**Background**

Drain service contractors and city drainage departments inspect sewers from the manhole. They need a pipe inspection camera crawler: a powered carriage on a tether that takes a camera along the pipe and shows cracks, roots and side connections. It is sold from a catalogue as a premium product. Reliability and recovery from the pipe count for more than price, but spare parts must stay affordable. Volume is 120 a year.

The maker has a general machine shop, an electronics bench and an assembly room. It buys castings, sheet metal, mouldings, gears, springs, heat treatment, plating and circuit boards from regional suppliers.

**Goals**

- Work in round pipes of 300 to 600 mm bore, with the lens on the pipe's axis at any size between.
- View the whole wall without ever unwinding, and look at least 120 degrees away from straight ahead on either side. Picture 1920 x 1080, with zoom and its own light.
- Give the operator a view to the rear for reversing.
- Carry a 2.2 kg accessory along with the camera, and hold the camera's height if power fails.
- Travel at 25 m/min and pull 100 N of tether drag on wet concrete.
- Be found from the street with a 512 Hz locator.

**Constraints**

- Existing reel: 110 V DC floating, 3 A, and 120 m of tether with two 0.75 mm2 conductors. Its plug locks on an M16 x 1 thread; its strength member ends in an 8 mm shackle.
- The crawler draws no more than 225 W.
- A dead crawler is hauled back by the tether, with up to 2 kN.
- IP68, to 10 m of water, in sewage and grit.
- No more than 20 kg, so that one person can handle it.
- It goes down through a 600 mm round manhole opening into a 1,000 mm chamber.
- Worn running parts are changed at the roadside with one hand tool.

The designer's answer:

**Standing in a round pipe**

The smallest pipe sets the cross-section and the largest sets the camera's travel. Tracks would touch a 300 mm pipe only on their outer edges and pack with grit, so I choose four wheels, steered by driving the two sides at different speeds. The tyres are 150 mm across and 220 mm over both sides. Their outer shoulder falls from radius 75 to 62, to follow the wall.

In a 300 mm pipe the tyres' outer edges bear, and the pipe's axis lies 115 mm above the wheels' lowest level. In a 600 mm pipe it lies at 286 mm. The lens therefore needs about 171 mm of travel.

Mass decides the hull's material. The hull holds about 1.2 litres of metal: 3.1 kg in aluminium, 9.8 kg in brass. Brass would grip better, but those 7 kg would take an 18 kg crawler to 25 kg. I mill the hull from 6061 and anodise it. At 120 a year a casting would need a pattern and most of the same machining afterwards.

**Two motors, and letting go of them**

A motor for each wheel sounds simple. But motor, clutch, bulkhead and bevel gear take 182 mm from the axle, and two such units in line need 365 mm in a bay of 274. So each side gets one 60 W gearmotor. It is 117 mm long and the bay is 78 wide, so it lies lengthwise and turns the front axle through a mitre pair.

Five equal spur gears link front and rear axles: 46 teeth, module 1.25, at 57.5 mm centres, which makes the 230 mm wheelbase. Three idlers keep both axles turning the same way. A chain would need a tensioner inside the sealed case. The tooth load is 5.4 N m / 28.75 mm = 188 N, light work for case-hardened 16MnCr5.

The mitre mesh is harder on its bearings. At 5.4 N m it pushes with 439 N, 12.8 mm ahead of the front ball row. With the rows 11 apart, that row carries 439 x 23.8 / 11 = 950 N, or 1.0 kN at the 5.9 N m peak, against a static rating of 1,270 N. Both bearings and the clutch's pilot share one bore in the bulkhead.

For recovery the motors must not drag. Electric tooth clutches open without power, so the wheels roll freely. The price is that nothing brakes the wheels when power goes: on a slope the tether holds the crawler.

The pull goes into a hinged tow link, not into the plug. At 2 kN its 8 mm pin sees 2,000 / (2 x 50) = 20 MPa in shear, and a level pull puts 500 N on each of the clevis's four M5 screws. Hauled straight up, it acts 18 mm behind the hull and puts 2,000 x 18 / (2 x 28) = 643 N on each of the lower two.

**Raising the lens without tipping it**

A single arm would tip the camera as it rises. A scissor lift has many more joints in the grit. I use a parallelogram of four stainless links, 250 mm between pivots, swinging 53 degrees: 250 x sin 53 = 200 mm. The lens goes from 95 to 295 mm.

I estimate the head, carrier and half the links at 4.5 kg. With the accessory the torque is 6.7 x 9.81 x 0.25 = 16.4 N m, greatest when folded. I rate the lift at 20 N m. A gearmotor straight on the shaft would need a brake, so an M12 x 1.75 screw drives a bronze nut on a 35 mm crank. The nut needs at most 20 / 0.035 = 571 N. The motor's 0.6 N m gives 0.6 x 2 pi / 0.00175 x 0.3 = 646 N. The 2.9 degree lead locks down to a friction of about 0.045. Vibration could still make it creep, which needs a test; if it does, the motor needs a brake.

The links are laser-cut from 5 mm plate, then reamed and broached, since they are flat and only their holes need accuracy.

**Looking everywhere without winding up wires**

Pan and tilt with a plain cable would need unwinding. I let a fork roll endlessly about the pipe's direction, with an 18-way slip ring in its hollow spindle, and tilt the camera between the arms by 135 degrees each way. Within the head only the tilt flexes a cable, a loose coil inside one arm.

The fork may be rammed. The crawler's weight of 177 N at the arm tips, 148 mm ahead of the first roll bearing, puts 177 x 165.5 / 17.5 = 1.7 kN on it, against a static rating of 4.5 kN. The tips stand 15 mm ahead of the faceplate. With the lift down, a sprung guard of 5 mm rod runs in front of them and lower, for obstacles on the pipe's floor.

The balanced head needs little torque. Small gearmotors with worms give 0.035 x 72 x 0.4 = 1.0 N m in roll and 0.04 x 30 x 0.4 = 0.48 N m in tilt. The bronze wheels sit on tolerance rings and slip before their teeth break.

The ring light shines past the fork, lamps flank the lens, and a small camera on top of the drum looks aft.

**Keeping sewage out**

Hull and head are filled with dry gas at 0.5 bar. At 10 m the water adds 1 bar, so the seals see 0.5 bar either way instead of 1. Axles, lift and roll have double-lipped seals on hardened, ground stainless 420. The smaller tilt shafts have PTFE seals. The main static joints use 2 mm cord in 1.5 mm grooves, a 25% squeeze, with metal against metal.

The polycarbonate ring window would creep under its screws, so they tighten on steel sleeves. It still bows between screws, which makes it the static seal I trust least. How far it lifts off its cords at 0.5 bar must be worked out.

**Power down 120 m of wire**

I limit the wheel drivers to 2.8 A each. With every driver at its limit the 24 V rail carries about 134 W for the wheels, 12 for the clutches, 15 for the lift and 34 for the head: 195 W, or 212 W with converter loss. That is 2.2 A at the crawler. The tether's 5.6 ohm drops 12 V and leaves 98 V, within the converter's 66 to 160 V. With 3 A for each wheel driver it would be 222 W, and the 3 W left of the permitted 225 would not even feed the hull boards' own logic.

Braking wheels feed the rail back. A diode clamps it, but only for a moment, so the firmware must slow the wheels early. The 512 Hz transmitter sits outside on the lid, because an aluminium hull would screen it.

**Putting it together**

Axles, gears and side covers go in first, then the drive unit on its bulkhead, then the boards. The lift's drive is built onto the lid and closes the hull. The head is built separately, bolted to the links and plugged in with one M12 connector. Cables to the lid lie in loops, so it lifts off with its plugs in. Tyres are moulded onto their hubs, and each wheel sits on a 10 mm hexagon under one M6 screw.

**Check against the brief**

- Pipe range: met; the lens travels from 95 to 295 mm and needs 115 to 286.
- View: met, endless roll and 135 degrees of tilt against 120; zoom, lights and rear view are fitted. The camera gives 1920 x 1080; the modem is listed without a data rate, so one that carries this picture over 120 m of tether must be chosen and tested.
- Accessory: the lift bears it, 16.4 N m against 20, if its weight acts at the front pivots; its mounting on the eyes and pegs of the upper links is to be tested. Holding height without power: to be tested.
- Speed: met; 70 rpm on the tyre's 62 mm edge is still 27 m/min against 25.
- Pull: the drives give 2 x 5.4 / 0.075 = 144 N, and still 134 N should the limit of 2.8 A instead of 3 cut it in proportion. Grip must reach 100 / 177 = 0.57 on wet concrete: to be tested, and the cost of a light hull. If the tyres slip, their rubber or tread must change, since ballast up to 20 kg still needs 100 / 196 = 0.51.
- Locator: fitted, range to be tested.
- Reel: met, with an M16 x 1 thread, a 12 mm eye for the shackle, and 2.3 A of 3 even at 225 W. Power: to be tested; with every driver at its limit, 212 W leave 13 W for the modem, the locator and the hull boards' own logic, whose 5 V supplies can take 5 W. The wheel drivers' heat at their limit needs a test too.
- Recovery at 2 kN: to be tested; level or upward, the pull loads pin and screws lightly.
- IP68 at 10 m: to be tested.
- Mass: 18 kg by estimate against 20, too close to call met until the first crawler is weighed.
- Manhole: missed when hanging level. The crawler is 610 mm long and its lifting eye holds it level. With the tow link turned up 580 mm remain, but the tether's plug still stands out behind, so a second line must tip it through the 600 mm opening. The tether must be that line: hauled in, it lifts the tail by the tow link to 40 degrees, within the 45 that the eye bolt allows, and arm tips to rear tyres then take 496 x cos 40 + 36 x sin 40 + 75 = 478 mm. Whether the plug clears the rim too, and the reel holds the crawler so and lets it level out in the chamber, must be tested. The 1,000 mm chamber takes its 610 mm.
- Roadside wheel change: met, with one 4 mm hexagon key for each wheel's single screw.
- Price of crawler and spares: not costed, which must be done for 120 a year before release.

**To be done next**

The model that follows has no proven way down the manhole yet, and its draw is unmeasured. Both points hold up its release, as do the other tests still open above.

1. Measure the whole crawler's draw with every driver at its limit.
2. Let the crawler down through a 600 mm ring on eye line and tether, with nobody below.

design.py (build123d, millimetres) builds the pieces and their assembly, and ends with product, the parts list, where each made piece names the folder of its shop programs. Its other words: bodies: what moves as one, the first standing still; joins: how the copies of a body hold; joints: a tree, each at 0 in the pose drawn; stops: copies that meet at the end of a range; loops: pins that close a linkage; couples: gears, screws, belts and cables; rolls: how it runs on the floor; cables: drawn only; order: each copy with the way it comes from, and how far; show: about six seconds of the product at work; along: threaded on before the wire is fixed; yearly: how many are made in a year; spec: the ratings, loads, sizes and flows of such a product; drives: what moves each axis; tools: tool points with their payload. Part 1 of 4:

FILE: design.py
"""Tethered sewer inspection crawler: skid-steered tractor, parallelogram lift, ring light and roll-and-tilt zoom head."""

import math
from functools import cache

from build123d import *


X, Y, Z = Vector(1, 0, 0), Vector(0, 1, 0), Vector(0, 0, 1)  # the crawler looks along -y; y = 0 is the face of the ring light
SIDES = (-1, 1)
PITCH = {1.6: 0.35, 2: 0.4, 2.5: 0.45, 3: 0.5, 4: 0.7, 5: 0.8, 6: 1}  # ISO coarse threads
CLEAR = {1.6: 1.8, 2: 2.4, 2.5: 2.9, 3: 3.4, 4: 4.5, 5: 5.5, 6: 6.6}
HEAD_D = {1.6: 3, 2: 3.8, 2.5: 4.5, 3: 5.5, 4: 7, 5: 8.5, 6: 10}
KEY_AF = {1.6: 1.5, 2: 1.5, 2.5: 2, 3: 2.5, 4: 3, 5: 4, 6: 5}
LEAD = 0.4  # lead-in chamfer of seats and spigots
CORD, CORD_WIDE, CORD_DEEP = 2, 2.7, 1.5  # O-ring cord and its groove
RING_CORD, RING_WIDE, RING_DEEP = 1.5, 2.2, 1.15  # the thinner cord, and its groove or recess
TIGHT = 0.02  # the seat of a pressed outer ring is so much under size, N7; half of it for miniature bearings
DOWEL_D, DOWEL_LONG = 3, 6  # the dowels in the head

# Wheels
AXLE_Z, AXLE_PITCH, MID_Y = 75, 115, 238  # each axle lies so far from the middle
AXLE_Y = [MID_Y + s * AXLE_PITCH for s in SIDES]
IDLER_Y = [MID_Y + k * AXLE_PITCH / 2 for k in (-1, 0, 1)]
TYRE_IN, BAND = 75, 8.5
WHEEL = dict(r=75, out=110, shoulder=62, crown=91, rim=56, dish=48, lugs=30, deep=4.5, groove=8)
HUB_IN, HUB_OUT, HEX, TRACK_D = 77, 91, 10, 17
RIM_KEYS, RIM_KEY_R, RIM_KEY_DEEP, RIM_KEY_LONG = 12, 6.5, 2, 30  # flutes in the rim, which the rubber fills
WASHER_D, WASHER_T = 20, 4

# Hull
HULL_X, HULL_LONG, HULL_HIGH = 59, 310, 86
HULL_FRONT, HULL_REAR = MID_Y - HULL_LONG / 2, MID_Y + HULL_LONG / 2
HULL_BOTTOM, HULL_TOP = AXLE_Z - HULL_HIGH / 2, AXLE_Z + HULL_HIGH / 2
NOSE_Y, NOSE_Z = 9, 20
BAY_X, BAY_LONG, BAY_R, FLOOR = 39, 274, 10.5, 44
CASE_X, CASE_R = 48.8, 31  # gear case in each side
COVER_T, BOSS_D, BOSS_X = 6, 38, 76
LID_X, LID_LONG, LID_T = HULL_X, 290, 6
LID_TOP = HULL_TOP + LID_T
LID_SCREWS = [(a * 53.5, MID_Y + b * y) for a in SIDES for b in SIDES for y in (33, 70, 138)]  # a key passes between upper and lower link
COVER_SCREW_R, COVER_PITCH, COVER_END_ANGLE = 38.7, 51, 35  # all cover screws lie round the seal, at least 2 outside its groove
INNER_BEARING, OUTER_BEARING, AXLE_SEAL, END_FLOAT = 41, 60, 67.3, 0.2
PIN_D, PIN_IN, PIN_LONG = 8, 42.5, 20
PIN_GROUND, PIN_SEAT = PIN_D - 0.01, PIN_D - 0.04  # the idler pins are g6, for the H7 of their sintered bushes and of the covers, and are pressed into the hull
TETHER_Z, LID_PORT = 52, (26, 278)
FUSE_X, FUSE_DEEP = -26, 18  # the fuse holder stands in the rear wall, beside the tether's socket
LIFTING_EYE_Y = 193  # over the centre of mass: the crawler is lowered by this eye, which leaves the lift unloaded
SONDE_AT, SONDE_SIZE, SONDE_SEAL, SONDE_SCREWS = (-24, 235), (20, 56, 14), (13, 44, 5), [(0, s * 15) for s in SIDES]  # on the lid, since the hull would screen it

# Wheel drive
GEAR_M, GEAR_TEETH, GEAR_IN, GEAR_OUT = 1.25, 46, 49.8, 57
MITRE_M, MITRE_TEETH, MITRE_FACE, MITRE_BACK, MITRE_TOE = 1.5, 20, 6.5, 21.5, 10
MOTOR_X, MOTOR_PCD = 19.5, 28
WALL_Y, WALL_T, WALL_TOP, WALL_X = AXLE_Y[0] + MITRE_BACK, 20, 94, 38.5
WALL_LIP, PINION_SPACER, CLUTCH_PILOT = 1, (19, 21.9, 5), 1.9  # each pinion runs in two 6900 bearings, shut in between a lip of the wall and the clutch's pilot
FOOT_X, FOOT_Y, FOOT_T = 22, AXLE_Y[0] - 12, 8
FOOT_SCREWS = [(-14, FOOT_Y + 6), (14, FOOT_Y + 6), (0, FOOT_Y + 17)]
FOOT_DOWELS, FOOT_DOWEL_D, FOOT_DOWEL_LONG, FOOT_DOWEL_IN = [(s * 16, FOOT_Y + 16) for s in SIDES], 6, 20, 7
TRAY_SCREWS = [(x, WALL_Y + WALL_T / 2) for x in (-19.5, 19.5)]
CLUTCH_LONG, DRIVE_LONG = 24, 117
CLUTCH_Y = WALL_Y + WALL_T
DRIVE_Y = CLUTCH_Y + CLUTCH_LONG

# Electrics in the hull
BOARD_T, PLUG_EXIT = 1.6, 5.5
TRAY_T, TRAY_Y, TRAY_SIZE = 2, 145, (74, 82)
MAIN_Z, MAIN_POSTS = WALL_TOP + 8, [(s * 31, y) for s in SIDES for y in (-34, 25)]
MAIN_PLUGS = {"link": (-24, 36, 6), "lift": (1, 36, 7), "head": (24, 36, 6)}  # x, y on the board, ways; on each board, headers with unlike pins differ in ways or series
POWER_Y, POWER_SIZE, POWER_POST = MID_Y + 102.5, (72, 59), 16
POWER_Z, POWER_POSTS = FLOOR + POWER_POST, [(s * 30.5, y) for s in SIDES for y in (-24, 22)]
POWER_PLUGS = {"left motor": (-21, -15, 0), "modem": (-10.5, -15, 4), "supply": (1, -15, "XT30"), "sonde": (11.5, -15, 3), "right motor": (21, -15, 0),
               "left clutch": (-32, -9, 2), "left encoder": (-12, 1, 5), "right encoder": (12, 1, 5), "right clutch": (32, -9, 2), "link": (-27, 9, 6)}  # 0: power plug
HEAVY_PINS = {0: (3.96, 1.7, 10), "XT30": (5, 1.8, 15)}  # pitch, hole, amperes: JST VH for the motors, and Amass XT30 for the supply, which fits neither of them
MODULES = {"Converter": ((0, 204), (58, 61, 12.5)), "Modem": ((-14, 274), (36, 52, 9)), "Desiccant": ((15, 340), (18, 44, 12))}  # place, size
MODULE_EAR = 4
EARTH_STUD, TAG_T, TAG_LONG, TAG_BARREL = (-18, 344), 0.8, 12, 3.4

# Lift
LINK, LINK_T, LIFT_ANGLE = 250, 5, 53  # link length and travel
UPPER_PIVOT, LOWER_PIVOT = (95, 165), (82, 138)  # y, z on the carrier
ROD_Y, SHAFT_Y, SHAFT_Z = UPPER_PIVOT[0] + LINK, LOWER_PIVOT[0] + LINK, LOWER_PIVOT[1]
UPPER_X, LOWER_X, FLANGE = 59, 46, 2
BUSH_END, PLAY, PILOT = 71, 0.1, 5  # the pivots sit so deep in close seats, which keeps bending off their threads
PIVOT_BORE, PIVOT_D, PIVOT_BUSH, SHOULDER_D = 8, 7.97, 12, 5.97
EYE, PEG, SPUR = (-3, 15), (-14, -8), (47, -29)  # from the upper pivot
PEG_D, PEG_LONG, PEG_SHANK, PEG_HEAD = 8, 17, 6, (7.5, 0.6)
LIFT_D, LINK_HEX, CRANK_HEX, HEEL = 15, 12, 17, 30  # the heel's distance from the link's front eye
CLIP_SCREWS, CLIP_REACH = [(-116, -3.5), (-136, -3.5)], 7  # from the lift shaft
TOWER_X, TOWER_TOP, CHEEK_X = 44, 154, 52
TOWER_SCREWS = [(a * 17.5, SHAFT_Y + b * 15) for a in SIDES for b in SIDES]
CHEEK_SCREWS, CHEEK_SHOULDER, LIFT_SHOULDER, SHORT_BUSH = [(357, 131), (357, 147)], 10, 16, 10  # lengths of the shoulder screws, and of the lower links' bush
TOWER_SEAL = (45, 67, 8)
CRANK_ARM, CRANK_HALF, CRANK_HUB, CRANK_TURN = 35, 12.5, 13, LIFT_ANGLE / 2  # the crank leans so far aft when the lift is down
PRONG_HALF, PRONG_ROOT, PRONG_END, PRONG_GAP, CRANK_STOP = 15, 23.5, 41.5, 13.5, 30.2
SCREW_D, SCREW_PITCH, SCREW_HALF, SCREW_Z = 12, 1.75, 28, SHAFT_Z - CRANK_ARM  # a lead of 2.9 degrees locks at a friction of 0.045
LIFT_NUT_D, LIFT_NUT_FLAT, TROUGH_X, TROUGH_REAR = 20, 9, 13, 31
LIFT_BEARING, LIFT_SEAL = 31, 36.5
CRADLE_X, CRADLE_FRONT, CRADLE_REAR, CRADLE_Z, PLATE_T, LIFT_PCD, LIFT_LONG = 22.5, 43, 41, 15, 4, 23, 82
PLATE_SCREWS = [(s * 18, z) for s in SIDES for z in (-1, 10)]

# Ring light and roll unit; y as in the product, z from the head's axis
HEAD_Z = 95
RING_R, BAND_R, BAND_Y, DRUM_Y, FLAT_Z = 66, 70, 36, 60, 68
WINDOW_R, WINDOW_HOLE, WINDOW_T = 64.7, 24, 4
WINDOW_CORD, WINDOW_GROOVE, WINDOW_LAND = 2.5, (3.3, 1.8), 2.5  # two O-rings, squeezed 0.7; their grooves' width and depth; from a groove's middle to the lamp channel
INNER_SEAL_R, OUTER_SEAL_R, SCALLOP_AT, SCALLOP_R, SCALLOP_BLEND = 46, 62.3, 70, 13, 9  # the outer one swings inside each outer screw
SLEEVE_D, SLEEVE_HOLE, SLEEVE_COLLAR, SLEEVE_LIP = 4, 4.3, 6.5, 0.4  # the window's screws tighten on sleeves, which spare the plastic
OUTER_SCREW_R, INNER_SCREWS = 61, [(42, 22.5), (42, 45), (38, 65)]  # the inner ones of a quarter: radius, angle
CHANNEL_IN, CHANNEL_Y, RING_LED_R = INNER_SEAL_R + WINDOW_LAND, 11, 56.5
ROOM_R, ROOM_Y, BACK_T, BACK_SCREW_R = 60, 27, 6, 64.5
BACK_Y = DRUM_Y + BACK_T
NECK_R, NECK_Y = 23.5, -7.5  # the drum's neck reaches through the window and holds the roll seal
ROLL_BEARING, ROLL_WIDE, SPINDLE_CLIP, SPINDLE_END, SPINDLE_BORE = 0.5, 9, 39, 42, 12.5
ROLL_SPACER = (38, 41.9, ROOM_Y - ROLL_BEARING - 2 * ROLL_WIDE)  # ball rows 17.5 apart: the crawler's weight at the arms' tips puts 1.7 kN on a static rating of 4.5
WAVE_WASHER = (25.4, 30, 0.4, 1)  # bore, outside, strip, fitted height
SMALL_M, SMALL_WORM_D, ROLL_TEETH, TILT_TEETH, WORM_HIGH = 0.5, 7, 72, 30, 4.3
ROLL_WORM_Z = -(SMALL_M * ROLL_TEETH + SMALL_WORM_D) / 2
SMALL_MOTOR_Z = 15  # motor face from the worm's middle
FRAME_X, PILLOW_X, PILLOW_Z, PILLOW_T, SEAT_DEEP = (-6.5, 13.2), (-5.3, 14.2), -12.5, 4.3, 0.6  # frame and pillow stand in milled seats, which fix the mesh
FRAME_SCREWS, PILLOW_SCREWS = [(10.7, 17), (10.7, 21.7)], [(7.4, PILLOW_Z), (11.7, PILLOW_Z)]  # across and along the worm
WORM_FOOT = WORM_HIGH + SEAT_DEEP
HEAD_BOARD_Y, HEAD_POSTS = 47, [(-40, 8), (40, 8), (-22, -40), (22, -40)]
HEAD_PLUGS = {"ring": (-30, 20, 2), "slip ring": (-17, 25.5, 14), "socket": (0, 25.5, 6), "top camera": (15, 25.5, 4), "roll": (30, 21, 7)}
RING_LEAD, SOCKET_Z, BACK_VALVE = (-13.5, 52.5), 42, (-20, 42)
PLUG_ROOM, PLUG_ROOM_Z = (84, 20, 2.5), 21.5  # a pocket in the drum's cover, in which the plugs' wires bend over
BLOCK_X, BLOCK_HIGH, BLOCK_AXIS, BLOCK_LEAD, BLOCK_RECESS = 16, 23.5, 12, 43.5, 3.2
BLOCK_SCREWS = [(s * 12.5, y) for s in SIDES for y in (40.5, 55.5)]
ARCH_Y, HORN_X, KNUCKLE_X = 73, UPPER_X - FLANGE - PLAY, LOWER_X - FLANGE - PLAY / 2

# Fork
TILT_Y, FORK_REAR, FORK_R, FORK_FLAT, SWING_R = -88, -8, 45, 42.5, 56.5
ARM_IN, ARM_SPLIT, ARM_OUT, ARM_HIGH, ARM_FLAT = 27.5, 34, 45, 30, 19
TIP_Y, TIP_HIGH, TIP_X, TIP_BACK, FACET_Y, ARM_COVER_Y = -143, 16, 33, -131, -123, -117
FLUTE_R, FLUTE_DEEP, FLUTE_PITCH, FLUTE_LONG = 5, 1.6, 12.5, 17
FIN_SLOTS, FIN_WIDE, FIN_FLOOR = (9.25, 16.75), 3.5, 33.5
ARM_SCREWS, ARM_DOWELS, WIRE_Y = [(-19, s * 17) for s in SIDES], [(-27, s * 22) for s in SIDES], -19
ARM_PLUG_Y, ARM_PLUG = -44, (12, 4, 1.6)  # length, diameter, axis over its flat; it passes the arm's bush and the trunnion's bore
ARM_ROOM, ARM_SEAL_OUT = [(-35, 11.5, 6), (-105.3, 14.3, 3.2)], 2  # upper corners of the room under a cover (y, z, radius); its O-ring lies so far outside
FLANGE_R, SPINDLE_FLANGE = 24.5, 4
SPINDLE_SEAT = FORK_REAR - SPINDLE_FLANGE  # the spindle's flange is sunk into the fork base
ARM_COVER_SCREWS, ARM_COVER_SEAT = [(y, s * 23) for y in (-112, -82, -13) for s in SIDES], 38.2
TILT_BEARING, TILT_WIDE, TILT_WORM_Z = 31.2, 4, -(SMALL_M * TILT_TEETH + SMALL_WORM_D) / 2
GLAND_X, GLAND_D, GLAND_WIDE, TILT_TRACK_D = 28.2, 14.9, 2.2, 10  # split groove of a PTFE rotary seal, after ISO 7425-2; a washer shuts it off from the bearing
WIRE_CLIP = TILT_BEARING + TILT_WIDE
TILT_WORM_X = ARM_SPLIT + WORM_HIGH

# Camera; y from the tilt axis
BODY_X, BODY_R, BODY_FRONT, BODY_BEVEL = 27, 42, -30, 8.5
RIB_SLOTS, RIB_BALL, RIB_DEEP = (6.2, 14.3), 6, 1.6
FACE_REAR, FACE_FRONT = BODY_FRONT, -40
SPIGOT_LONG, SPIGOT_WALL, SPIGOT_PLAY, SPIGOT_GROOVE, MOUTH_LEAD = 4, 2.5, 0.05, (1, 2), 0.5  # the faceplate's spigot seals radially in the housing; its groove: start, width
FACE_SCREWS = [(a * 22, b * 25) for a in SIDES for b in SIDES]
LAMP_SIZE, LAMP_FRONT, LAMP_LIP, LAMP_WALL, LAMP_PANE = (36.6, 16.4, 5.2), -39, 2, 2.1, 1.5
SKIRT, LAMP_CORD, LAMP_GROOVE = 3.4, 1.2, (0.7, 1.6, 0.85)  # each lamp window has a skirt with an O-ring; its groove: start, width, depth
SKIRT_PLAY = 0.05  # to either wall of its seat; the inner one backs the skirt against the ring's push
LED_X, LED_Z, LAMP_SCREW_Z, LAMP_LEAD_Z = 9, 31.4, 34.6, 27.5
LAMP_BOARD_T, LAMP_PAD_T = 1, 0.5  # a thin board on an insulating heat pad
LENS_D, GLASS_D, GLASS_Y = 30, 36, -37.3
KEEPER_SCREWS = [(a * 16, b * 16) for a in SIDES for b in SIDES]
STEP_Y, POCKET_END, POCKET_X, POCKET_Z, POCKET_R = -13.5, 27, 22.5, 21.2, 6.2
NARROW_X, LOOM_X, LOOM_END, LOOM_Z = 18, -20.5, 34.5, 14  # the loom's channel beside the zoom module, and the room for its slack behind it
LEAD_WAY, LAMP_PLUG, LAMP_PAD = (17, 10), (3.5, 6), 1.3  # where the lamp leads pass the zoom module, their plugs, and where they end
UNDERCUT_Y, UNDERCUT_WIDE, UNDERCUT_R, UNDERCUT_Z = -17, 6, 10, 17  # takes the lamp leads under the seals
MODULE_SCREWS, CRADLE_SCREWS = [(10, 16), (-10, -16)], [(s * 20.3, s * 14) for s in SIDES]
TRUNNION_SEAT, TRUNNION_PCD, TRUNNION_BORE = 24.5, 17.6, 5
TILT_RANGE, STOP_R, STOP_IN, STOP_FLOOR = 135, 17, 3.7, 24.9  # a pin in each arm runs in a groove of the housing
TILT_ZERO, HALL_D, HALL_LONG, HALL_WALL = (21, 12), 5, 4, 1.2  # a magnet in the housing and a Hall switch in the arm mark straight ahead

# Guard
GUARD_D, GUARD_X, GUARD_Y, GUARD_Z, GUARD_SLOPE, GUARD_LEVEL, GUARD_DEEP = 5, 53.5, -150, 58, 7, 42, 20
GUARD_BEND = 10  # spring wire takes no tighter corner

# Tail
TAIL_Y, TAIL_Z, TAIL_R, TAIL_X, TAIL_PIN = HULL_REAR + 18, 81, 11.9, 14, 8
TONGUE_T, TOW_EYE_Y, TOW_EYE_D = 8, 32, 12  # for the 8 mm shackle of the tether's strength member
CLEVIS_T, CLEVIS_X = 6, 20
CLEVIS_EYES = {-1: TAIL_PIN - TIGHT, 1: TAIL_PIN}  # the m6 pin passes the right eye and the link, and is pressed into the left eye
CLEVIS_SCREWS = [(a * 8.3, TAIL_Z + b * 11) for a in SIDES for b in SIDES]


# ---- Modelling aids ----

def at(point, axis=Z, x=None):
    """A place whose z points along axis."""
    return Location(Plane(origin=point, z_dir=axis, x_dir=x or (Y if abs(Vector(axis).X) > 0.9 else X)))


def side(x):
    """Sketch plane with y to the right and z up; it extrudes along +x."""
    return Plane.YZ.offset(x)


def front(y):
    """Sketch plane with x to the right and z up; it extrudes along -y."""
    return Plane.XZ.offset(-y)


def polar(r, count, start=0):
    return [(r * math.cos(math.radians(start + 360 * k / count)), r * math.sin(math.radians(start + 360 * k / count))) for k in range(count)]


def mirrored(half):
    """A whole outline from its half at positive first coordinate."""
    return half + [(-a, b) for a, b in reversed(half)]


def chamfered(profile):
    """Corners (r, z, c) become two points, c along each edge."""
    points = []
    for k, (r, z, *c) in enumerate(profile):
        if not c:
            points.append((r, z))
            continue
        for other in (profile[k - 1], profile[(k + 1) % len(profile)]):
            run = math.dist((r, z), other[:2])
            points.append((r + (other[0] - r) * c[0] / run, z + (other[1] - z) * c[0] / run))
    return points


def turned(profile, places=(Location(),), mode=Mode.ADD):
    """Revolves an (r, z) profile about the z of each place, into the part that is being built."""
    solid = Solid.revolve(Face(Wire.make_polygon([(r, 0, z) for r, z in chamfered(profile)])), 360, Axis.Z)
    add([solid.moved(p) for p in places], mode=mode)


def holes(profile, points, outward=Z):
    """Sinks a hole's profile at each point of a face."""
    turned(profile, [at(p, outward) for p in points], Mode.SUBTRACT)


def stepped(*steps, lead=0):
    """A flat-bottomed hole: (diameter, depth) for each step from the mouth down."""
    r = steps[0][0] / 2
    profile, top = [(0, 0), (r + lead, 0)], lead
    for d, depth in steps:
        profile += [(d / 2, -top)] * bool(top) + [(d / 2, -depth)]
        top = depth
    return profile + [(0, -top)]


def tapped(m, grip):
    """A blind thread for a screw that enters by grip, with its core hole and drill point."""
    p = PITCH[m]
    thread, core = round(grip + 1.55 * p, 1), round(grip + 3.3 * p, 1)
    return stepped((m, thread), (m - p, core))[:-1] + [(0, -core - 0.182 * (m - p))]


def dowelled(d, deep):
    """A blind reamed hole, with room under the reamer."""
    return stepped((d, deep), (round(d - 0.2, 1), deep + 0.7))


def plain(m, through):
    return stepped((CLEAR[m], through))


def counterbored(m, sunk, through):
    return stepped((HEAD_D[m] + 0.5, sunk), (CLEAR[m], through))


def countersunk(m, through):
    return stepped((CLEAR[m], through), lead=1.12 * m - CLEAR[m] / 2)


def sleeve(bore, d, z0, z1, c=0):
    corner = (c,) if c else ()
    return [(bore / 2, z0, *(corner if bore else ())), (d / 2, z0, *corner), (d / 2, z1, *corner), (bore / 2, z1, *(corner if bore else ()))]


def hexagon(af, z0, z1, mode=Mode.ADD):
    """A hexagonal prism with its corners on x."""
    with BuildSketch(Plane.XY.offset(z0)) as section:
        RegularPolygon(af / 2, 6, major_radius=False)
    extrude(section.sketch, z1 - z0, mode=mode)


def flats(af, z0, z1):
    """Mills a shaft to a hexagon."""
    with BuildSketch(Plane.XY.offset(z0)) as waste:
        Circle(af)
        RegularPolygon(af / 2, 6, major_radius=False, mode=Mode.SUBTRACT)
    extrude(waste.sketch, z1 - z0, mode=Mode.SUBTRACT)


KEYS, KEY_END = {4: (2.5, 1.8)}, 1.5  # DIN 6885: width, depth in shaft and hub; the corner radius of a keyway lies beyond its key


def keyseat(d, width, middle, long):
    """A closed keyway on the +x side of a shaft, for a square-ended key that bears over its whole length."""
    with BuildSketch(side(d / 2 - KEYS[width][0])) as slot:
        with Locations((0, middle)):
            RectangleRounded(width, long + 2 * KEY_END, KEY_END)
    extrude(slot.sketch, d, mode=Mode.SUBTRACT)


def keyway(d, width):
    """A keyway right through a hub, on its +x side."""
    Box(d / 2 + KEYS[width][1], width, 400, align=(Align.MIN, Align.CENTER, Align.CENTER), mode=Mode.SUBTRACT)


def half_tooth(module, teeth, r, backlash):
    """Half the angle of a 20 degree involute tooth at radius r."""
    pitch, a = module * teeth / 2, math.radians(20)
    roll = math.acos(min(pitch * math.cos(a) / r, 1))
    return (math.pi * module / 2 - backlash) / (2 * pitch) + math.tan(a) - a - math.tan(roll) + roll


def gear_outline(module, teeth, backlash, z=0, turn=0):
    """Involute teeth, the first on +x."""
    pitch = module * teeth / 2
    radii = (pitch - 1.25 * module, pitch - 0.25 * module, pitch + module)
    spot = lambda r, a: Vector(r * math.cos(a + turn), r * math.sin(a + turn), z)
    edges, step = [], 2 * math.pi / teeth
    for k in range(teeth):
        up, down = ([spot(r, k * step + s * half_tooth(module, teeth, r, backlash)) for r in radii] for s in SIDES)
        onward = spot(radii[0], (k + 1) * step - half_tooth(module, teeth, radii[0], backlash))
        edges += [Edge.make_three_point_arc(*up), Edge.make_line(up[2], down[2]), Edge.make_three_point_arc(*down[::-1]), Edge.make_line(down[0], onward)]
    return Wire(edges)


def lead_angle(module, worm_d):
    return math.degrees(math.atan(module / worm_d))


def wheel_teeth(module, teeth, worm_d, backlash, middle, width):
    """Right-hand helical teeth to suit a single-start worm."""
    twist = width / 2 * (module / worm_d) / (module * teeth / 2)
    return Solid.make_loft([gear_outline(module, teeth, backlash, middle + s * width / 2, s * twist) for s in SIDES], ruled=True)


def worm_groove(module):
    """Width of a worm's groove at its root, and its depth."""
    return module * (math.pi / 2 - 2.5 * math.tan(math.radians(20))), 2.25 * module


def worm_thread(module, d, half):
    """Cuts a right-hand groove that passes +x at z = 0."""
    lead, (tip, deep) = math.pi * module, worm_groove(module)
    root, rise = d / 2 + module - deep, deep + 0.1 * module
    wide = tip / 2 + rise * math.tan(math.radians(20))
    section = Face(Wire.make_polygon([(root, 0, -tip / 2), (root + rise, 0, -wide), (root + rise, 0, wide), (root, 0, tip / 2)]))
    turn = Solid.sweep(section, Wire([Edge.make_helix(lead, lead, root)]), is_frenet=True)
    count = math.ceil(half / lead + 0.4)
    for k in range(-count, count):
        add(turn.moved(Pos(0, 0, k * lead)), mode=Mode.SUBTRACT, clean=False)


# ---- Hull ----

def hull_outline():
    """The side view, about the middle."""
    a, h = HULL_LONG / 2, HULL_HIGH / 2
    return mirrored([(a, -h), (a, h - NOSE_Z), (a - NOSE_Y, h)])


CASE_LONG = 2 * (AXLE_PITCH + CASE_R)
CASE_SEAL = (CASE_LONG + 5, 2 * CASE_R + 5)
BAY_SEAL = (2 * BAY_X + 5, BAY_LONG + 5, BAY_R + 2.5)
GUARD_SCREW_Y = HULL_FRONT + 11
_end = polar(COVER_SCREW_R, 1, COVER_END_ANGLE)[0]
COVER_SCREWS = [(COVER_PITCH * (k - 2.5), s * COVER_SCREW_R) for s in SIDES for k in range(6)] + [(a * (AXLE_PITCH + _end[0]), b * _end[1]) for a in SIDES for b in SIDES]  # along, up
JACK_THREADS = [(s * 2 * COVER_PITCH, s * COVER_SCREW_R) for s in SIDES]  # two of its own screws push the cover off its pins


def module_screws(name):
    (x, y), (wide, long, high) = MODULES[name]
    return [(x + s * (wide / 2 - MODULE_EAR), y + s * (long / 2 - MODULE_EAR)) for s in SIDES]


FLOOR_SCREWS = [(x, POWER_Y + y) for x, y in POWER_POSTS] + [p for name in MODULES for p in module_screws(name)]


@cache
def make_hull():
    with BuildPart() as hull:
        with BuildSketch(side(0)):
            with Locations((MID_Y, AXLE_Z)):
                Polygon(*hull_outline(), align=None)
        extrude(amount=HULL_X, both=True)
        with BuildSketch(Plane.XY.offset(FLOOR)):
            with Locations((0, MID_Y)):
                RectangleRounded(2 * BAY_X, BAY_LONG, BAY_R)
        extrude(amount=HULL_HIGH, mode=Mode.SUBTRACT)
        with BuildSketch(Plane.XY.offset(HULL_TOP)):  # groove for the lid's seal
            with Locations((0, MID_Y)):
                RectangleRounded(BAY_SEAL[0] + CORD_WIDE, BAY_SEAL[1] + CORD_WIDE, BAY_SEAL[2] + CORD_WIDE / 2)
                RectangleRounded(BAY_SEAL[0] - CORD_WIDE, BAY_SEAL[1] - CORD_WIDE, BAY_SEAL[2] - CORD_WIDE / 2, mode=Mode.SUBTRACT)
        extrude(amount=-CORD_DEEP, mode=Mode.SUBTRACT)
        for s in SIDES:
            with BuildSketch(side(s * HULL_X)):  # gear case
                with Locations((MID_Y, AXLE_Z)):
                    SlotOverall(CASE_LONG, 2 * CASE_R)
            extrude(amount=s * (CASE_X - HULL_X), mode=Mode.SUBTRACT)
            with BuildSketch(side(s * HULL_X)):
                with Locations((MID_Y, AXLE_Z)):
                    SlotOverall(CASE_SEAL[0] + CORD_WIDE, CASE_SEAL[1] + CORD_WIDE)
                    SlotOverall(CASE_SEAL[0] - CORD_WIDE, CASE_SEAL[1] - CORD_WIDE, mode=Mode.SUBTRACT)
            extrude(amount=-s * CORD_DEEP, mode=Mode.SUBTRACT)
            holes(stepped((28, CASE_X - INNER_BEARING), (24, CASE_X - BAY_X + 1), lead=LEAD), [(s * CASE_X, y, AXLE_Z) for y in AXLE_Y], s * X)  # 6001 bearings, sliding in H7
            holes(dowelled(PIN_SEAT, CASE_X - PIN_IN), [(s * CASE_X, y, AXLE_Z) for y in IDLER_Y], s * X)
            holes(tapped(3, 7.2), [(s * HULL_X, MID_Y + a, AXLE_Z + b) for a, b in COVER_SCREWS], s * X)
        holes(tapped(4, 6), [(x, y, HULL_TOP) for x, y in LID_SCREWS])
        holes(tapped(5, 6), [(x, y, FLOOR) for x, y in FOOT_SCREWS])
        holes(stepped((FOOT_DOWEL_D, FOOT_DOWEL_IN)), [(x, y, FLOOR) for x, y in FOOT_DOWELS])
        holes(tapped(3, 6), [(x, y, FLOOR) for x, y in FLOOR_SCREWS])
        holes(tapped(4, 6), [(*EARTH_STUD, FLOOR)])  # its seat is masked against the anodising
        holes(tapped(5, 8), [(x, HULL_REAR, z) for x, z in CLEVIS_SCREWS], Y)
        holes(stepped((16, 9), (14.5, 19)), [(0, HULL_REAR, TETHER_Z)], Y)  # M16 x 1.5 tether socket
        holes(stepped((12, 9), (11, FUSE_DEEP + 1)), [(FUSE_X, HULL_REAR, TETHER_Z)], Y)  # M12 x 1 fuse holder
        holes(stepped((GUARD_D + 0.1, GUARD_DEEP)), [(s * GUARD_X, HULL_FRONT, GUARD_LEVEL) for s in SIDES], -Y)
        holes(stepped((4, GUARD_LEVEL - HULL_BOTTOM)), [(s * GUARD_X, GUARD_SCREW_Y, HULL_BOTTOM) for s in SIDES], -Z)
    return hull.part


@cache
def make_side_cover():
    """Along x, up y and outward z, from the hull's middle."""
    face = HULL_X + COVER_T
    axles = [(y - MID_Y, 0) for y in AXLE_Y]
    with BuildPart() as cover:
        with BuildSketch(Plane.XY.offset(HULL_X)):
            Polygon(*hull_outline(), align=None)
        extrude(amount=COVER_T)
        turned([(0, face), (BOSS_D / 2, face), (BOSS_D / 2, BOSS_X), (0, BOSS_X)], [Pos(p) for p in axles])
        holes(stepped((30, OUTER_BEARING + 7 + END_FLOAT - HULL_X), (28, AXLE_SEAL + 7 - HULL_X), (TRACK_D + 1, BOSS_X - HULL_X), lead=LEAD), [(*p, HULL_X) for p in axles], -Z)  # 6903 bearing, sliding in H7; 17 x 28 x 7 seal
        holes(dowelled(PIN_D, 3.8), [(y - MID_Y, 0, HULL_X) for y in IDLER_Y], -Z)
        holes(stepped((3, COVER_T)), [(*p, face) for p in JACK_THREADS])
        holes(counterbored(3, 3.2, COVER_T), [(*p, face) for p in COVER_SCREWS])
    return cover.part


@cache
def make_lid():
    with BuildPart() as lid:
        with BuildSketch(Plane.XY.offset(HULL_TOP)):
            with Locations((0, MID_Y)):
                RectangleRounded(2 * LID_X, LID_LONG, 4)
            with Locations((0, SHAFT_Y)):  # the lift's crank hangs through
                RectangleRounded(2 * CRANK_HALF + 2, 60, 5.2, mode=Mode.SUBTRACT)
        extrude(amount=LID_T)
        with BuildSketch(Plane.XY.offset(LID_TOP)):  # grooves for the seals of tower and sonde
            for spot, (wide, long, r) in (((0, SHAFT_Y), TOWER_SEAL), (SONDE_AT, SONDE_SEAL)):
                with Locations(spot):
                    RectangleRounded(wide + CORD_WIDE, long + CORD_WIDE, r + CORD_WIDE / 2)
                    RectangleRounded(wide - CORD_WIDE, long - CORD_WIDE, r - CORD_WIDE / 2, mode=Mode.SUBTRACT)
        extrude(amount=-CORD_DEEP, mode=Mode.SUBTRACT)
        holes(countersunk(4, LID_T), [(x, y, LID_TOP) for x, y in LID_SCREWS])
        holes(plain(4, LID_T), [(x, y, LID_TOP) for x, y in TOWER_SCREWS])
        holes(stepped((12, LID_T)), [(*LID_PORT, LID_TOP)])  # M12 x 1.5 gland
        holes(stepped((8, LID_T)), [(-LID_PORT[0], LID_PORT[1], LID_TOP)])  # M8 x 1 fill valve
        holes(stepped((13, RING_DEEP), (8.4, LID_T)), [(0, LIFTING_EYE_Y, LID_TOP)])  # M8 eye bolt, O-ring 10 x 1.5
        holes(plain(3, LID_T), [(SONDE_AT[0] + x, SONDE_AT[1] + y, LID_TOP) for x, y in SONDE_SCREWS])
        holes(stepped((5, LID_T)), [(*SONDE_AT, LID_TOP)])
    return lid.part


@cache
def make_guard():
    drop = (GUARD_Z - GUARD_LEVEL) / math.tan(math.radians(GUARD_SLOPE))
    leg = [(GUARD_X, GUARD_Y, GUARD_Z), (GUARD_X, GUARD_Y + drop, GUARD_LEVEL), (GUARD_X, HULL_FRONT + GUARD_DEEP, GUARD_LEVEL)]  # level ends
    with BuildPart() as guard:
        with BuildLine() as path:
            FilletPolyline(*leg[::-1], *[(-x, y, z) for x, y, z in leg], radius=GUARD_BEND)
        with BuildSketch(Plane(leg[2], z_dir=Y)):
            Circle(GUARD_D / 2)
        sweep(path=path.line)
    return guard.part


# ---- Wheel drive; z is the distance from the crawler's middle plane ----

AXLE_END = HUB_OUT - 0.5
MITRE_CLIP = MOTOR_X + MITRE_TOE  # the mitre gear's front face
TRACK_R, TRACK_END = TRACK_D / 2 - 0.02, HUB_IN - 2.5  # the bearing passes over the seal's track without scoring it; a cone leads the lips on, and its face takes the wheel
AXLE_TRACK = [(TRACK_D / 2, OUTER_BEARING), (TRACK_D / 2, OUTER_BEARING + 7), (TRACK_R, AXLE_SEAL), (TRACK_R, TRACK_END), (TRACK_D / 2 - 1, HUB_IN)]
AXLE_OUTER = [(6, GEAR_OUT), (10, GEAR_OUT, 0.3), (10, OUTER_BEARING, 0.3), *AXLE_TRACK, (6, HUB_IN), (6, AXLE_END, 1), (0, AXLE_END)]
STUB_AXLE = [(0, INNER_BEARING), (6, INNER_BEARING, 0.5), *AXLE_OUTER]
DRIVE_AXLE = [(0, MITRE_CLIP - 2.5), (5, MITRE_CLIP - 2.5, 0.4), (5, MITRE_CLIP - 1.1), (4.8, MITRE_CLIP - 1.1), (4.8, MITRE_CLIP), (5, MITRE_CLIP), (5, INNER_BEARING), (6, INNER_BEARING, 0.4), *AXLE_OUTER]
GEAR_KEY, MITRE_KEY = (12, 4, INNER_BEARING + 12, 8), (10, 4, MITRE_CLIP + 5, 10)  # shaft, width, middle, length; stock gears have a keyway of 4 from bore 10 up; 75 and 72 MPa at the rated torque


def axle(profile, keys):
    with BuildPart() as shaft:
        turned(profile)
        holes(tapped(6, 11.5), [(0, 0, AXLE_END)])
        flats(HEX, HUB_IN, AXLE_END)
        for key in keys:
            keyseat(*key)
    return shaft.part


@cache
def make_stub_axle():
    return axle(STUB_AXLE, [GEAR_KEY])


@cache
def make_drive_axle():
    return axle(DRIVE_AXLE, [GEAR_KEY, MITRE_KEY])


GEAR_TIP, GEAR_LASH = GEAR_M * (GEAR_TEETH / 2 + 1), 0.1
AXLE_GEAR = [(6, INNER_BEARING + 8, 0.4), (8.5, INNER_BEARING + 8), (8.5, GEAR_IN), (GEAR_TIP, GEAR_IN), (GEAR_TIP, GEAR_OUT), (6, GEAR_OUT, 0.4)]
IDLER_GEAR = [(6, GEAR_IN, 0.4), (GEAR_TIP, GEAR_IN), (GEAR_TIP, GEAR_OUT), (6, GEAR_OUT, 0.4)]


def spur_gear(hub, keyed):
    with BuildPart() as gear:
        extrude(Face(gear_outline(GEAR_M, GEAR_TEETH, GEAR_LASH, GEAR_IN)), GEAR_OUT - GEAR_IN, dir=Z)
        if hub < GEAR_IN:
            turned(sleeve(0, 17, hub, GEAR_IN))
        turned([(0, hub), (6.4, hub), (6, hub + 0.4), (6, GEAR_OUT - 0.4), (6.4, GEAR_OUT), (0, GEAR_OUT)], mode=Mode.SUBTRACT)
        if keyed:
            keyway(12, 4)
    return gear.part


@cache
def make_axle_gear():
    return spur_gear(INNER_BEARING + 8, True)


@cache
def make_idler_gear():
    return spur_gear(GEAR_IN, False)


@cache
def make_bulkhead():
    with BuildPart() as wall:
        with BuildSketch(Plane.XY.offset(FLOOR)):
            with Locations((0, WALL_Y + WALL_T / 2)):
                Rectangle(2 * WALL_X, WALL_T)
        extrude(amount=WALL_TOP - FLOOR)
        with BuildSketch(Plane.XY.offset(FLOOR)):
            with Locations((0, (FOOT_Y + WALL_Y) / 2)):
                Rectangle(2 * FOOT_X, WALL_Y - FOOT_Y)
        extrude(amount=FOOT_T)
        holes(plain(5, FOOT_T), [(x, y, FLOOR + FOOT_T) for x, y in FOOT_SCREWS])
        holes(stepped((FOOT_DOWEL_D, FOOT_T)), [(x, y, FLOOR + FOOT_T) for x, y in FOOT_DOWELS])
        holes(stepped((22, WALL_T - WALL_LIP), (19, WALL_T), lead=LEAD), [(s * MOTOR_X, CLUTCH_Y, AXLE_Z) for s in SIDES], Y)  # one H7 bore for both 6900 bearings and the clutch's pilot
        holes(plain(3, WALL_T), [(s * MOTOR_X + a, WALL_Y, AXLE_Z + b) for s in SIDES for a, b in polar(MOTOR_PCD / 2, 4, 45)], -Y)
        holes(tapped(3, 4), [(x, y, WALL_TOP) for x, y in TRAY_SCREWS])
    return wall.part


def spacer(bore, outside, long):
    return sleeve(bore, outside, 0, long, 0.2)


@cache
def make_pinion_spacer():
    """Sets the ball rows 11 apart: the mesh's 439 N put 950 N on the front bearing, of a static rating of 1270, and nothing on clutch or gearbox."""
    return round_piece(spacer(*PINION_SPACER))


HUB = [(HEX / 2, HUB_IN), (BOSS_D / 2 + 0.5, HUB_IN), (BOSS_D / 2 + 0.5, TYRE_IN, 0.3), (WHEEL["rim"], TYRE_IN), (WHEEL["rim"], WHEEL["out"]), (WHEEL["dish"], WHEEL["out"], 1), (WHEEL["dish"] - 4, HUB_OUT), (HEX / 2, HUB_OUT)]


def rim_keys(mode):
    """They drive the tyre, and their blind ends take the pipe wall's inward push."""
    with BuildSketch(Plane.XY.offset(WHEEL["out"])) as flutes:
        with Locations(polar(WHEEL["rim"] + RIM_KEY_R - RIM_KEY_DEEP, RIM_KEYS, 180 / RIM_KEYS)):
            Circle(RIM_KEY_R)
        Circle(WHEEL["rim"] + 0.5, mode=Mode.INTERSECT)
    extrude(flutes.sketch, -RIM_KEY_LONG, mode=mode)


@cache
def make_wheel_hub():
    """It laps over the cover's boss, which keeps grit from the seal."""
    with BuildPart() as disc:
        turned(HUB)
        hexagon(HEX + 0.05, HUB_IN, HUB_OUT, Mode.SUBTRACT)
        rim_keys(Mode.SUBTRACT)
    return disc.part


def tread(w, less=0):
    """Start, middle and end of the shoulder that bears on the pipe's wall."""
    (r0, z0), (r1, z1) = (w["r"] - less, w["crown"]), (w["shoulder"] - less, w["out"])
    return (r0, z0), ((r0 + r1) / 2 + 0.12 * (r0 - r1), (z0 + z1) / 2 + 0.06 * (z1 - z0)), (r1, z1)


@cache
def make_tyre():
    w = WHEEL
    with BuildPart() as rubber:
        with BuildSketch(Plane.XZ):
            with BuildLine():
                Polyline(tread(w)[2], (w["rim"], w["out"]), (w["rim"], TYRE_IN), (w["r"], TYRE_IN), tread(w)[0])
                ThreePointArc(*tread(w))
            make_face()
        revolve(axis=Axis.Z)
        floor, flare = w["groove"] * 0.3, w["groove"] * 0.2 / w["deep"]
        rows = [(w["r"] - w["deep"], TYRE_IN + BAND), *tread(w, w["deep"])[:2], (w["shoulder"] - w["deep"] - 0.8, w["out"] + 0.7)]
        tall = w["deep"] + 2
        groove = Solid.make_loft([Wire.make_polygon([(r, -floor, z), (r + tall, -floor - flare * tall, z), (r + tall, floor + flare * tall, z), (r, floor, z)]) for r, z in rows], ruled=True)
        with PolarLocations(0, w["lugs"]):
            add(groove, mode=Mode.SUBTRACT)
        rim_keys(Mode.ADD)
    return rubber.part


END_WASHER = [(3.3, 0), (WASHER_D / 2, 0), (WASHER_D / 2, WASHER_T, 1.5), (6.72, WASHER_T), (3.3, WASHER_T - 3.42)]


@cache
def make_end_washer():
    with BuildPart() as washer:
        turned(END_WASHER)
    return washer.part


# ---- Lift ----

@cache
def make_lift_tower():
    wing, rear = SHAFT_Y + 18, SHAFT_Y + 34
    half = [(27, SHAFT_Y - 37), (27, SHAFT_Y - 18), (TOWER_X, SHAFT_Y - 18), (TOWER_X, wing), (CHEEK_X, wing), (CHEEK_X, rear), (27, rear + 3)]
    with BuildPart() as tower:
        with BuildSketch(Plane.XY.offset(LID_TOP)) as plan:
            Polygon(*mirrored(half), align=None)
            fillet([v for v in plan.vertices() if (abs(v.X), v.Y) in half[:4]], 5.2)
        extrude(amount=TOWER_TOP - LID_TOP)
        with BuildSketch(Plane.XY.offset(LID_TOP)):  # room for the crank
            with Locations((0, SHAFT_Y)):
                RectangleRounded(2 * CRANK_HALF + 0.4, 60, 5.2)
        extrude(amount=SHAFT_Z + CRANK_HUB + 0.5 - LID_TOP, mode=Mode.SUBTRACT)
        for s in SIDES:
            holes(stepped((24 - TIGHT / 2, TOWER_X - LIFT_BEARING), (22, TOWER_X), lead=LEAD), [(s * TOWER_X, SHAFT_Y, SHAFT_Z)], s * X)  # 15 x 24 x 7 seal, 6802 bearing
            for profile in (tapped(5, CHEEK_SHOULDER + PLAY + 9.5 - LINK_T), dowelled(6, CHEEK_SHOULDER + 0.6 - LINK_T)):  # fitted screws locate the cheeks
                holes(profile, [(s * CHEEK_X, y, z) for y, z in CHEEK_SCREWS], s * X)
        holes(tapped(4, 9), [(x, y, LID_TOP) for x, y in TOWER_SCREWS], -Z)
    return tower.part


SHAFT_END = LOWER_X + LINK_T + 0.05  # the end washer tightens on the shaft
LIFT_TRACK = [(LIFT_D / 2, LIFT_BEARING), (LIFT_D / 2, TOWER_X), (6.8, LOWER_X)]  # a cone leads the seal on
_half = [(9.7, CRANK_HALF, 0.5), (8.4, CRANK_HALF), (8.4, LIFT_BEARING, 0.2), *LIFT_TRACK, (6.8, SHAFT_END, 0.3), (0, SHAFT_END)]
LIFT_SHAFT = [*[(r, -z, *c) for r, z, *c in reversed(_half)], *_half]


@cache
def make_lift_shaft():
    with BuildPart() as shaft:
        turned(LIFT_SHAFT)
        for s in SIDES:
            holes(tapped(6, 12), [(0, 0, s * SHAFT_END)], s * Z)
            flats(LINK_HEX, s * LOWER_X, s * SHAFT_END)
        flats(CRANK_HEX, -CRANK_HALF, CRANK_HALF)
    return shaft.part

@cache
def make_lift_crank():
    """Along x. Its fork takes the nut and straddles the screw; at the top of the lift a bevel lies against the trough's end."""
    sin, cos = math.sin(math.radians(CRANK_TURN)), math.cos(math.radians(CRANK_TURN))
    half = [(PRONG_ROOT, PRONG_HALF), ((CRANK_STOP - PRONG_HALF * cos) / sin, PRONG_HALF), (PRONG_END, (CRANK_STOP - PRONG_END * sin) / cos)]
    with BuildPart() as crank:
        with BuildSketch():
            add(blob((0, 0, CRANK_HUB), (PRONG_ROOT, 0, PRONG_HALF)))
            Polygon(*[(x, -y) for x, y in half], *reversed(half), align=None)
            with Locations((PRONG_END, 0)):
                SlotCenterToCenter(2 * (PRONG_END - CRANK_ARM + 0.5), LIFT_NUT_D, mode=Mode.SUBTRACT)
        extrude(amount=CRANK_HALF, both=True)
        with Locations((PRONG_ROOT, 0, 0)):
            Box(PRONG_END, 3 * PRONG_HALF, PRONG_GAP, align=(Align.MIN, Align.CENTER, Align.CENTER), mode=Mode.SUBTRACT)
        hexagon(CRANK_HEX + 0.05, -CRANK_HALF, CRANK_HALF, Mode.SUBTRACT)
    return crank.part


LIFT_NUT = sleeve(0, LIFT_NUT_D - 0.08, 0.05 - TROUGH_X, TROUGH_X - 0.05, 0.4)


@cache
def make_lift_nut():
    """A barrel across the screw, which runs along y; its flat slides on the trough's floor."""
    with BuildPart() as nut:
        turned(LIFT_NUT)
        split(bisect_by=side(LIFT_NUT_FLAT), keep=Keep.BOTTOM)
        holes(stepped((SCREW_D, LIFT_NUT_D)), [(0, LIFT_NUT_D / 2, 0)], Y)
    return nut.part


LIFT_COLLAR, LIFT_SET_Z, SCREW_RELIEF = CRADLE_FRONT - 6 - PLAY, 34, 9.6
LEAD_SCREW = [(0, -TROUGH_REAR - 7), (4, -TROUGH_REAR - 7, 0.5), (4, -TROUGH_REAR), (5, -TROUGH_REAR), (5, -SCREW_HALF - 1), (SCREW_D / 2, -SCREW_HALF), (SCREW_D / 2, SCREW_HALF), (SCREW_RELIEF / 2, SCREW_HALF),
              (SCREW_RELIEF / 2, SCREW_HALF + 3), (7, SCREW_HALF + 3), (7, LIFT_COLLAR, 0.2), (6, LIFT_COLLAR), (6, CRADLE_FRONT - 0.3, 0.5), (3, CRADLE_FRONT - 0.3, 0.4), (3, CRADLE_FRONT - 13), (0, CRADLE_FRONT - 13)]


@cache
def make_lift_lead_screw():
    """z points to the motor."""
    with BuildPart() as spindle:
        turned(LEAD_SCREW)
        holes(stepped((4, 7)), [(7, 0, LIFT_SET_Z)], X)
    return spindle.part


def cradle_nose(top):
    """In x and z: the lower corners clear the drive motors."""
    return mirrored([(4, -CRADLE_Z), (CRADLE_X, -4), (CRADLE_X, top)])


TROUGH_FRONT, TROUGH_FLOOR, CRADLE_NECK, CRADLE_WAIST, WAIST_Z = CRANK_STOP + PLAY, -LIFT_NUT_FLAT - 0.05, 32, 25, -10.3


@cache
def make_lift_cradle():
    """About the middle of the lift's screw. Its trough holds the grease."""
    with BuildPart() as cradle:
        with BuildSketch(front(CRADLE_REAR)):
            Rectangle(2 * CRADLE_X, 2 * CRADLE_Z)
        extrude(amount=CRADLE_REAR + CRADLE_WAIST)
        with BuildSketch(front(-CRADLE_WAIST)) as waist:  # clears the drive motors' encoders
            Polygon(*mirrored([(5, -CRADLE_Z), (TROUGH_X, WAIST_Z), (CRADLE_X, WAIST_Z), (CRADLE_X, CRADLE_Z)]), align=None)
            fillet(waist.vertices().filter_by(lambda v: math.isclose(abs(v.X), TROUGH_X)), 6.5)
        extrude(amount=CRADLE_NECK - CRADLE_WAIST)
        with BuildSketch(front(-CRADLE_NECK)):
            Polygon(*cradle_nose(CRADLE_Z), align=None)
        extrude(amount=CRADLE_FRONT - CRADLE_NECK)
        with BuildSketch(Plane.XY.offset(TROUGH_FLOOR)):
            with Locations((0, -TROUGH_FRONT)):
                Rectangle(2 * TROUGH_X, TROUGH_FRONT + TROUGH_REAR, align=(Align.CENTER, Align.MIN))
            with Locations((0, 3.2 - TROUGH_FRONT), (0, TROUGH_REAR - 3.2)):  # corner reliefs
                SlotCenterToCenter(2 * TROUGH_X, 6.4)
        extrude(amount=2 * CRADLE_Z, mode=Mode.SUBTRACT)
        holes(stepped((24, CRADLE_FRONT - TROUGH_FRONT + 1), (22, CRADLE_FRONT + TROUGH_REAR + 7), (16, CRADLE_FRONT + CRADLE_REAR), lead=LEAD), [(0, -CRADLE_FRONT, 0)], -Y)  # 6901 and 708 bearings, sliding in H7
        holes(stepped((5, CRADLE_Z)), [(0, -LIFT_SET_Z, CRADLE_Z)])  # for the set screw's key
        holes(tapped(3, 6), [(x, -CRADLE_FRONT, z) for x, z in PLATE_SCREWS], -Y)
        holes(plain(4, 2 * CRADLE_Z), [(x, y - SHAFT_Y, CRADLE_Z) for x, y in TOWER_SCREWS])
    return cradle.part


@cache
def make_cradle_plate():
    """Holds the front bearing in the cradle, and carries the motor."""
    with BuildPart() as plate:
        with BuildSketch() as outline:
            Polygon(*cradle_nose(CRADLE_Z - 0.5), align=None)
            fillet(outline.vertices(), 3)
            Circle(8.1, mode=Mode.SUBTRACT)
        extrude(amount=PLATE_T)
        holes(plain(3, PLATE_T), [(*p, PLATE_T) for p in PLATE_SCREWS])
        holes(countersunk(2.5, PLATE_T), [(*p, 0) for p in polar(LIFT_PCD / 2, 4, 45)], -Z)
    return plate.part


def blob(*circles):
    """The taut outline round circles (x, y, r), given counterclockwise."""
    touch = []
    for (ax, ay, ar), (bx, by, br) in zip(circles, circles[1:] + circles[:1]):
        a = math.atan2(by - ay, bx - ax) - math.acos((ar - br) / math.hypot(bx - ax, by - ay))
        touch.append((a, Vector(ax + ar * math.cos(a), ay + ar * math.sin(a)), Vector(bx + br * math.cos(a), by + br * math.sin(a))))
    edges = []
    for (x, y, r), (a0, _, start), (a1, end, onward) in zip(circles, touch[-1:] + touch[:-1], touch):
        mid = a0 + (a1 - a0) % (2 * math.pi) / 2
        edges += [Edge.make_three_point_arc(start, (x + r * math.cos(mid), y + r * math.sin(mid)), end), Edge.make_line(end, onward)]
    return Face(Wire(edges))


@cache
def make_upper_link():
    """From its front pivot. Eye and peg on its nose are for accessories; the crawler is lowered by the eye bolt on its lid."""
    with BuildPart() as link:
        with BuildSketch():
            add(blob((0, 0, 8), (LINK, 0, 10)))
            add(blob((*PEG, 8), (8, -6, 8), (*EYE, 11)))
            add(blob((0, -5, 9), (*SPUR, 4)))
            with Locations((0, 0), (LINK, 0)):
                Circle(PIVOT_BUSH / 2, mode=Mode.SUBTRACT)
            with Locations(EYE):
                Circle(4, mode=Mode.SUBTRACT)
            with Locations(PEG):
                Circle(PEG_SHANK / 2, mode=Mode.SUBTRACT)
        extrude(amount=LINK_T)
    return link.part


@cache
def make_lower_link():
    """From the lift shaft. Folded, it rests on the lid with its heel; the controller takes its zero there."""
    with BuildPart() as link:
        with BuildSketch():
            add(blob((-LINK, 0, 8.7), (0, 0, 12.5)))
            add(blob((HEEL - LINK, 0, 8), (HEEL - LINK, LID_TOP + PLAY + 5 - SHAFT_Z, 5)))
            with Locations((-LINK, 0)):
                Circle(5, mode=Mode.SUBTRACT)
            RegularPolygon(LINK_HEX / 2 + 0.025, 6, major_radius=False, rotation=CRANK_TURN - 90, mode=Mode.SUBTRACT)
            with Locations(CLIP_SCREWS):
                Circle(1.5, mode=Mode.SUBTRACT)
        extrude(amount=LINK_T)
    return link.part


@cache
def make_rear_cheek():
    """From the tie rod."""
    spots = [(y - ROD_Y, z - UPPER_PIVOT[1]) for y, z in CHEEK_SCREWS]
    with BuildPart() as cheek:
        with BuildSketch():
            add(blob((0, 0, 8), (*spots[0], 6.5), (*spots[1], 8.5)))
            Circle(PIVOT_BORE / 2, mode=Mode.SUBTRACT)
            with Locations(spots):
                Circle(3, mode=Mode.SUBTRACT)
        extrude(amount=LINK_T)
    return cheek.part


NUT_X = BUSH_END + PLAY
OUTER_END = [(PIVOT_D / 2, NUT_X, 0.2), (2, NUT_X), (2, NUT_X + 1.3), (2.5, NUT_X + 1.3), (2.5, NUT_X + 9.5, 0.5), (0, NUT_X + 9.5)]  # M5
TIE_ROD = [*[(r, -z, *c) for r, z, *c in reversed(OUTER_END)], *OUTER_END]
STUD_SEAT, STUD_THREAD = HORN_X - PILOT, 6.8
PIVOT_STUD = [(0, STUD_SEAT - STUD_THREAD), (2.5, STUD_SEAT - STUD_THREAD, 0.5), (2.5, STUD_SEAT - 1.3), (2, STUD_SEAT - 1.3), (2, STUD_SEAT), (PIVOT_D / 2, STUD_SEAT), *OUTER_END]
PEG_BODY = [(PEG_SHANK / 2 - 0.01, 0), (PEG_D / 2, 0), (PEG_D / 2, PEG_LONG, 0.5), (0, PEG_LONG)]
PEG_PROFILE = [(0, -LINK_T - PEG_HEAD[1]), (PEG_HEAD[0] / 2, -LINK_T - PEG_HEAD[1]), (PEG_HEAD[0] / 2, -LINK_T), (PEG_SHANK / 2 - 0.01, -LINK_T), *PEG_BODY]  # riveted over


def round_piece(profile):
    with BuildPart() as piece:
        turned(profile)
    return piece.part


@cache
def make_tie_rod():
    return round_piece(TIE_ROD)


@cache
def make_pivot_stud():
    return round_piece(PIVOT_STUD)


@cache
def make_peg():
    return round_piece(PEG_PROFILE)


BACK_SCREWS = polar(BACK_SCREW_R, 8, 22.5)


@cache
def make_carrier():
    """About the head's axis."""
    upper, lower = UPPER_PIVOT[1] - HEAD_Z, LOWER_PIVOT[1] - HEAD_Z
    half = [(28, 54), (28, 18), (65, 18), (65, 31), (HORN_X, 45), (HORN_X, upper + 7), (45, upper + 7), (45, upper - 7), (34, upper - 7), (20, upper + 3.5)]
    with BuildPart() as carrier:
        with BuildSketch(front(ARCH_Y)) as arch:
            Polygon(*mirrored(half), align=None)
            fillet([v for v in arch.vertices() if (abs(v.X), v.Y) in (half[0], half[4], half[7], half[8])], 5.2)
        extrude(amount=ARCH_Y - BACK_Y)
        for s in SIDES:
            with BuildSketch(front(ARCH_Y)):
                with Locations((s * (45 + HORN_X) / 2, upper)):
                    Rectangle(HORN_X - 45, 14)
            extrude(amount=ARCH_Y - UPPER_PIVOT[0] - 7)
            with BuildSketch(front(ARCH_Y)):
                with Locations((s * (28 + KNUCKLE_X) / 2, lower - 1)):
                    Rectangle(KNUCKLE_X - 28, 13)
            extrude(amount=ARCH_Y - LOWER_PIVOT[0] - 7)
            holes(stepped((PIVOT_BORE, PILOT), (5, HORN_X - 45)), [(s * HORN_X, UPPER_PIVOT[0], upper)], s * X)
            holes(stepped((6, LIFT_SHOULDER - SHORT_BUSH), (5, KNUCKLE_X - 28)), [(s * KNUCKLE_X, LOWER_PIVOT[0], lower)], s * X)
        holes(plain(4, ARCH_Y - BACK_Y), [(x, ARCH_Y, z) for x, z in BACK_SCREWS[:4]], Y)
    return carrier.part


# ---- Ring light and roll unit, about the head's axis ----

AFT = at((0, 0, 0), Y)  # turns an (r, y) profile about the head's axis
WINDOW_SCREWS = polar(OUTER_SCREW_R, 8) + [p for r, angle in INNER_SCREWS for s in SIDES for p in polar(r, 2, s * angle)]
RING_BOARD_SCREWS = polar(55.3, 4, 59.5)
ROLL_PLATE_SCREWS = [polar(25, 1, a)[0] for a in (0, 90, 180)] + [(0, -31)]
ROLL_DOWELS = polar(25, 2, 25)
ROLL_WORM = at((0, ROOM_Y + PLATE_T + WORM_HIGH, ROLL_WORM_Z), X, -Z)  # x away from the wheel, z toward the motor
DRUM = [(20, NECK_Y, LEAD), (NECK_R, NECK_Y, 0.5), (NECK_R, 0), (RING_R, 0, 0.5), (RING_R, BAND_Y), (BAND_R, BAND_Y, 1), (BAND_R, DRUM_Y, 0.3), (ROOM_R, DRUM_Y, 1), (ROOM_R, ROOM_Y),
        (21, ROOM_Y, LEAD), (21, ROLL_BEARING), (18.5, ROLL_BEARING), (18.5, NECK_Y + 7), (20, NECK_Y + 7)]  # 28 x 40 x 7 seal, two 6905 bearings


def scalloped(inset=0):
    """What lies inside the ring window's outer O-ring."""
    with BuildSketch(mode=Mode.PRIVATE) as outline:
        Circle(OUTER_SEAL_R - inset)
        with PolarLocations(SCALLOP_AT, 8):
            Circle(SCALLOP_R + inset, mode=Mode.SUBTRACT)
        fillet(outline.vertices().filter_by(lambda v: math.hypot(v.X, v.Y) > OUTER_SEAL_R - inset - 1), SCALLOP_BLEND - inset)
    return outline.sketch


def on_worm(place, spots):
    """Screw places under a worm's frame or pillow."""
    return [(place * Pos(a, -WORM_FOOT, b)).position for a, b in spots]


def worm_seats(place):
    """Sinks the seats of a worm's frame and pillow, 0.04 wider than these."""
    with BuildSketch(Plane(place * front(-WORM_HIGH).location)) as seats:
        with Locations((sum(FRAME_X) / 2, SMALL_MOTOR_Z + 4)):
            RectangleRounded(FRAME_X[1] - FRAME_X[0] + 0.04, 14.6, 1.6)
        with Locations((sum(PILLOW_X) / 2, PILLOW_Z)):
            RectangleRounded(PILLOW_X[1] - PILLOW_X[0] + 0.04, PILLOW_T + 0.04, 1.6)
    extrude(seats.sketch, SEAT_DEEP, mode=Mode.SUBTRACT)
